We supply panel builders and battery installers, who end 25 mm² copper cables on M6 studs all day.
We buy these ends in and want our own: an uninsulated ring cable lug, crimped to the cable and bolted down.

1. Volume is 500,000 a year. The aim is €0.25 each, finished and packed.
2. It takes copper conductors to IEC 60228, 25 mm², class 2 or 5. The stripped bundle is up to 7.2 mm across.
3. It bolts to an M6 stud under an ISO 7089 washer, 12 mm across. The nut is tightened to 6 Nm with a socket 16 mm outside.
4. It must lie flat anywhere on a wide bar, not only at the bar's edge.
5. Customers keep their crimping tools. An indenter presses against a nest that takes 10.5 to 11.5 mm outside diameter, over a length of 9 mm. The lug must not split or open.
6. The fitter must see that the strands are fully home before crimping.
7. It carries 100 A continuously and 2.9 kA for one second from 70 °C, and gets no hotter than the cable.
8. Crimped and hung on a bare stud, it bears 1,500 N along the cable (60 N per mm²) without breaking. It may bend.
9. Barriers between studs limit the width to 13.5 mm and the length to 36 mm.
10. Metal drives the price, so the finished lug should weigh no more than 9 g.
11. It works in damp, unheated rooms on bare or tinned copper bars, with the metal at up to 105 °C.
12. The maker is an ordinary connector firm with turning, milling, tube working, presses, welding, brazing and a toolroom. It buys in forgings, castings, mouldings, plating and standard wire, strip, tube and bar.

# The design

## What the cable and stud ask for

The cable and the stud fix most of the interfaces. I take three sizes from DIN 46234, size 6-25: a 6.5 mm hole, a 12 mm tongue and a 7.5 mm bore. The largest bundle then has 0.3 mm of play.

Three load cases matter:

- **Pull:** 1,500 N from the crimp to a bare 6 mm stud. The weak place is the ring, where the hole leaves two narrow webs.
- **Clamping:** 6 Nm gives about 6 / (0.2 × 0.006) = 5,000 N under the washer.
- **Current:** 100 A continuously, and 2.9 kA for a second.

## Strip, tube or bar

| Way to make the body | At the brief's limits | Verdict |
|---|---|---|
| Milled from bar | The 12 × 10.7 × 32 mm envelope is 37 g of copper | Loses on price |
| Tube, one end flattened | Needs no seam. With the 7.5 mm bore and 10.5 mm outside, the least for the nest, it flattens to 14.8 mm wide | Loses: sides need trimming, and each piece is cut and handled singly |
| Strip, rolled into a barrel | Runs from a coil through one die, but leaves a seam | Chosen |

The price aim decides this. A rectangular blank for the strip lug, 28.6 × 32 × 1.6 mm, weighs 13.1 g for a 7.5 g part. The rest is clean copper scrap.

## Lying flat on a wide bar

A tongue on the barrel's centreline would pull evenly, but the barrel would stand 4.55 mm behind it and foul a wide bar. I put the back of the tongue flush with the back of the barrel.

The price is an offset. The cable pulls 4.55 mm from the tongue's mid-plane, so the tongue bends into line in the pull test. The brief allows that.

## Copper, and how thick

Brass has nearly four times copper's resistance and would make the lug the hot spot. Aluminium against copper strands corrodes in damp air. That leaves Cu-ETP copper, in half-hard temper R240 (yield at least 180 MPa, strength at least 240 MPa).

The webs beside the hole set the thickness:

| Sheet | Both webs, after edge rounds | Mean stress at 1,500 N | Mass |
|---|---|---|---|
| 1.5 mm | 8.2 mm² | 183 MPa, over yield | about 7 g |
| **1.6 mm** | 8.73 mm² | 172 MPa | 7.5 g |
| 2.0 mm | 10.9 mm² | 137 MPa | over 9 g |

At 1.6 mm the barrel is 7.5 + 2 × 1.6 = 10.7 mm outside, which suits the nest.

## Keeping the seam shut

The indenter tries to spread the barrel, so a plain butt seam could open. An overlap would measure 10.7 + 1.6 = 12.3 mm and not enter the nest. I butt the edges opposite the tongue and braze them.

The gap is 0.1 mm, narrow enough to draw the braze in. Chamfers of 0.3 mm outside form a groove for the wire. The filler is copper-phosphorus wire, CuP 284, which needs no flux on copper. A 4 mm length of 0.8 mm wire holds 2.0 mm³, against 1.8 mm³ in the filled seam.

The torch also softens the barrel, which helps crimping. It must not soften the ring. I count the webs at 80% of their plain strength, since the stud loads them unevenly. At an annealed strength of 200 MPa the ring's estimated breaking load then falls from 1,680 N to 1,400 N. The tongue therefore sits in water-cooled jaws during brazing.

## Gripping and showing the strands

The barrel is 11.5 mm long at the seam and about 10.6 mm at the back, where the neck begins. Both exceed the tool's 9 mm. Three grooves, 0.2 mm deep, run round the bore at 2.8, 6.3 and 9.8 mm from the entry. Their 7 mm span fits under the tool. They cover 330° and stop about 0.9 mm short of the seam, so braze stays out. A 0.3 mm lead at the entry keeps strands from catching.

The barrel is open at both ends. Its back half opens through a scooped neck into the tongue, and the fitter sees the strands arrive there.

## Room for washer and socket

The neck is flat from 15.5 mm above the entry, and the hole's centre is at 26 mm. The washer clears the neck by 26 − 6 − 15.5 = 4.5 mm and the socket by 2.5 mm. The half-round end is concentric with the hole, and the length is 32 mm.

With edges rounded by 0.2 mm, about 72 mm² of the tongue's face lies under the washer. At 5,000 N that is about 70 MPa, well under yield.

## Pieces and processes

| Piece | Material | Process | What it asks of the shape |
|---|---|---|---|
| Body | Cu-ETP R240 strip, 1.6 mm, tinned | Progressive die, then tumbling and tinning after brazing | One thickness throughout; grooves and chamfers struck in the flat; hole in metal that stays flat |
| Seam filler | CuP 284 wire, 0.8 × 4 mm | Bought; melted in by torch | Clean edges, small even gap, groove facing up |

At 60 strokes a minute, 500,000 lugs take 139 press hours a year, so one die is enough. Stud, nut, washers and cable belong to the fitter.

## Order of work

1. Cut, form, close and size the body on its carrier, pierce the hole and part it off.
2. Degrease it and clamp the tongue in the cooled jaws.
3. Heat the barrel, seam upward, and feed the wire into the groove.
4. Tumble, tin, gauge and pack. The open bore drains and plates.

## Check against the brief

| Need | Verdict |
|---|---|
| 1. Volume and price | Press output met at 139 hours a year; brazing rate to be tested. Price not costed; strip, one die and a short wire serve it, but copper, brazing, tinning and packing must be added up against €0.25 before release |
| 2. Conductor | Met: 7.5 mm bore, 0.3 mm play before tinning |
| 3. Stud, washer, socket | Met: 6.5 mm hole; 4.5 and 2.5 mm clear of the neck when centred, against 0.25 mm of play each way on the stud; 6 Nm puts 70 MPa under the washer, against 180 MPa yield |
| 4. Flat on a bar | Met as made: tongue and barrel flush. Shape after crimping to be tested |
| 5. Tools, no opening | Fit met: 10.7 mm outside, at least 10.3 mm of full-diameter length. Seam strength to be tested |
| 6. Strands visible | Met: their ends show at the barrel's open end, 11.5 mm from the entry |
| 7. Current | To be tested, see below |
| 8. 1,500 N | To be tested; ring estimated to break at 1,680 N |
| 9. Size | Met: 12 mm wide of 13.5 mm, 32 mm long of 36 mm |
| 10. Mass | Met: 7.5 g of 9 g |
| 11. Damp, 105 °C | Tin and braze stay solid far above 105 °C; corrosion to be tested |

**Current.** From entry to washer the metal has about 12 µΩ, against 14.5 µΩ for the same 20 mm of cable. Crimp and bolted contacts add to that. In the fault, 2,900² × 15 µΩ (hot) is 126 J, or about 44 K averaged over the lug. The 19.2 mm² tongue is thinner than the cable. With no heat flow it would reach about 240 °C, against 162 °C for the cable. Only about 9 mm of tongue and neck lies between two heat sinks, the barrel and the bolted joint, so it should stay far cooler, but a test must show it.

**Weak spots that stay open:**

- The ring's margin against breaking is only 12%, and it depends on the cooled jaws. The hole will stretch where the bare stud bears. If the ring breaks below 1,500 N, the tongue must be widened, for which the barriers leave 1.5 mm.
- Bolted at a bar's edge, with nothing behind the barrel, the tongue starts to yield at about 190 N of cable pull. On any bar it starts to yield at 46 N away from the bar at the cable entry (180 MPa × 5.1 mm³ / 20 mm). The cable needs its own support, and the buyer must be asked whether installers provide it; if not, the tongue must be stiffened.
- Nothing stops the strands, so the fitter must watch their depth.

design.py (build123d, millimetres) builds the pieces and their assembly, and ends with product, the parts list, where each made piece names the folder of its shop programs. Its other words: bodies: what moves as one, the first standing still; joins: how the copies of a body hold; order: each copy with the way it comes from, and how far; stands: false if it is held, hung or bolted down; mounted: what a wall, door or bench holds; in_place: wound, tied or threaded where it sits; yearly: how many are made in a year; spec: the ratings, loads, sizes and flows of such a product; tools: tool points with their payload.

FILE: design.py
"""Uninsulated ring cable lug, 25 mm2, M6, similar to DIN 46234: tinned copper with a brazed seam."""
from math import radians, tan

from build123d import *


SHEET = 1.6
EDGE_ROUND = 0.2

TONGUE_WIDTH = 12
STUD_HOLE = 6.5  # DIN 46234, for an M6 stud
STUD_Z = 26

BORE = 7.5  # DIN 46234, for an IEC 60228 conductor of 25 mm2, class 2 or 5, up to 7.2 across
BARREL_LENGTH = 11.5
ENTRY_LEAD = 0.3  # guides the strands in
SEAM_CHAMFER = 0.3
SEAM_GAP = 0.1  # the butted edges spring back this far, and the braze wicks in
MENISCUS = 0.4  # radius of the hollow that the braze leaves between the chamfers

GROOVE_Z = 9.8
GROOVE_WIDTH = 0.3
GROOVE_DEPTH = 0.2
GROOVE_PITCH = 3.5
GROOVE_COUNT = 3
GROOVE_ARC = 330  # they stop short of the seam, so that the braze stays out of them

TONGUE_Z = 15.5  # where the neck has become flat
NECK_DIP = 10  # the neck leaves the barrel on a plane that falls toward the back by this angle
# An edge of the neck: its run along the rim, its middle pole, its run along the tongue
NECK_INNER = (0.5, (4.1, 0.8, 13.8), 2.3)
NECK_OUTER = (3, (5.4, 3.2, 12.5), 2.5)

PULL_TEST = 1500  # newtons, 60 for each mm2 of conductor

R_IN = BORE / 2
R_MEAN = R_IN + SHEET / 2
R_OUT = R_IN + SHEET
R_TONGUE = TONGUE_WIDTH / 2
LENGTH = STUD_Z + R_TONGUE
GROOVE_HEIGHTS = [GROOVE_Z - i * GROOVE_PITCH for i in range(GROOVE_COUNT)]
NECK_PLANE = Plane((0, 0, BARREL_LENGTH)).rotated((-NECK_DIP, 0, 0))


def neck_poles(radius, rim_run, middle, tongue_run):
    """Poles of one face of the neck, in rows from the barrel's half circle to the tongue's straight line."""
    edge = [
        (radius, 0, BARREL_LENGTH),
        (radius, rim_run, BARREL_LENGTH),
        middle,
        (R_TONGUE, radius, TONGUE_Z - tongue_run),
        (R_TONGUE, radius, TONGUE_Z),
    ]
    foot = BARREL_LENGTH - radius * tan(radians(NECK_DIP))
    rows = []
    for i, (x, y, z) in enumerate(edge):
        # The inner poles keep the spine straight and the face tangent to the barrel
        spine_z = foot + (TONGUE_Z - foot) * i / (len(edge) - 1)
        inner_x, inner_y, inner_z = radius - 2 * min(y, rim_run), 2 * radius - y, 2 * spine_z - z
        rows.append([(x, y, z), (inner_x, inner_y, inner_z), (-inner_x, inner_y, inner_z), (-x, y, z)])
    return rows


def neck():
    """The scoop, one sheet thick, in which the back half of the barrel opens out into the tongue."""
    front, back = neck_poles(R_IN, *NECK_INNER), neck_poles(R_OUT, *NECK_OUTER)
    half_circle = [1, 1 / 3, 1 / 3, 1]
    faces = [Face.make_bezier_surface(rows, [half_circle] * len(rows)) for rows in (front, back)]
    for end in (0, -1):
        faces.append(Face.make_bezier_surface([[f[end], b[end]] for f, b in zip(front, back)]))
        faces.append(Face(Face.make_bezier_surface([front[end], back[end]], [half_circle] * 2).outer_wire()))
    return Solid(Shell(faces)).fix()


def lug():
    """Barrel, neck and tongue, without the seam."""
    with BuildPart() as body:
        # Barrel
        with BuildSketch():
            Circle(R_OUT)
            Circle(R_IN, mode=Mode.SUBTRACT)
        extrude(amount=BARREL_LENGTH)
        split(bisect_by=NECK_PLANE, keep=Keep.BOTTOM)

        # Neck
        add(neck())

        # Tongue, flush with the back of the barrel
        with BuildSketch(Plane.XZ.offset(-R_OUT)):
            with Locations((0, STUD_Z)):
                Circle(R_TONGUE)
                Rectangle(TONGUE_WIDTH, STUD_Z - TONGUE_Z, align=(Align.CENTER, Align.MAX))
                Circle(STUD_HOLE / 2, mode=Mode.SUBTRACT)
        extrude(amount=SHEET)

        # Tumbled edges; the rounds of the ring run on down the neck and round the rim
        foot = body.faces().sort_by(Axis.Z)[0]
        ring = body.edges().filter_by(GeomType.CIRCLE).filter_by_position(Axis.Z, TONGUE_Z, LENGTH + SHEET)
        fillet(ring + foot.outer_wire().edges(), EDGE_ROUND)

        # Cable entry
        chamfer(body.faces().sort_by(Axis.Z)[0].inner_wires()[0].edges(), ENTRY_LEAD)

        # Serrations that grip the strands
        with BuildSketch(Plane.YZ.rotated((0, 0, -GROOVE_ARC / 2))):
            with Locations([(R_IN, z) for z in GROOVE_HEIGHTS]):
                Polygon((-GROOVE_DEPTH, -GROOVE_WIDTH), (GROOVE_DEPTH, 0), (-GROOVE_DEPTH, GROOVE_WIDTH), align=None)
        revolve(axis=Axis.Z, revolution_arc=GROOVE_ARC, mode=Mode.SUBTRACT)
    return body.part


def seam():
    """Section of the butt seam: plain edges, chamfered outside."""
    with BuildSketch() as section:
        with Locations((0, -R_OUT)):
            Rectangle(SEAM_GAP, R_OUT)
            RegularPolygon(SEAM_CHAMFER + SEAM_GAP / 2, 4)
    return section.sketch


def make_body():
    with BuildPart() as body:
        add(lug())
        extrude(seam(), amount=BARREL_LENGTH, mode=Mode.SUBTRACT)
    return body.part


def make_seam_filler():
    """The braze as it has run: through the whole wall, from end to end, flush with the bore."""
    with BuildPart() as filler:
        add(lug())
        with BuildSketch():
            add(seam())
            with Locations((0, -R_OUT - MENISCUS / 2)):
                Circle(MENISCUS, mode=Mode.SUBTRACT)
        extrude(amount=BARREL_LENGTH, mode=Mode.INTERSECT)
    return filler.part


if __name__ == "__main__":
    assembly = Compound(children=[
        Location((0, 0, 0)) * make_body(),  # Body-1
        Location((0, 0, 0)) * make_seam_filler(),  # Seam filler-1
    ])

product = {
    "name": "Uninsulated ring cable lug, 25 mm2, M6",
    "yearly": 500000,
    "pieces": {
        # The strip is half-hard Cu-ETP R240; brazing softens only the barrel, for crimping
        "Body": {"folder": "body", "material": "copper ETP", "finish": "tin"},
        # Self-fluxing on copper; it is fed bare from the reel, and tinned with the lug after brazing
        "Seam filler": {"bought": "brazing wire ISO 17672 CuP 284, 0.8 x 4",
                        "material": "copper-phosphorus braze CuP 284", "finish": "tin", "grams": 0.02},
    },
    "bodies": {"lug": ["Body-1", "Seam filler-1"]},
    # A hard braze by torch at about 720 C, seam upward, with the tongue in water-cooled jaws
    "joins": [["Seam filler-1", "Body-1", "solder"]],
    "order": [
        {"put": ["Body-1"]},
        {"put": ["Seam filler-1"], "in_place": "poured"},  # the wire melts between the chamfers and runs into the seam
    ],
    "stands": False, "mounted": ["Body-1"],  # bolted down by its ring
    "spec": {
        "size": [TONGUE_WIDTH, 2 * R_OUT, LENGTH],
        "grams": 7.5,
        "mates": [
            ["Body-1", "lug M6", [0, R_OUT, STUD_Z], [0, 1, 0]],
            ["Body-1", "barrel 25 mm2", [0, 0, 0], [0, 0, -1]],
        ],
        # Stud, nut, washers and cable are the fitter's
        "swap": {"pull": [0, -1, 0], "grip": "Body-1", "release": "nut", "live": False, "tools": True},
        # Volts are the equipment's, amps and ka (for 1 s) the cable's; the loss includes crimp and bolted joint
        "volts": 1000, "amps": 100, "hz": 50, "ka": 2.9, "watts_lost": 0.5,
        # Pull test: the cable draws on the barrel, a bare stud on the ring; the tongue may bend into line, but not break
        "loads": [
            {"on": "Body-1", "newtons": PULL_TEST, "way": [0, 0, -1], "at": [0, 0, BARREL_LENGTH / 2]},
            {"on": "Body-1", "newtons": PULL_TEST, "way": [0, 0, 1], "at": [0, R_MEAN, STUD_Z + STUD_HOLE / 2]},
        ],
    },
}
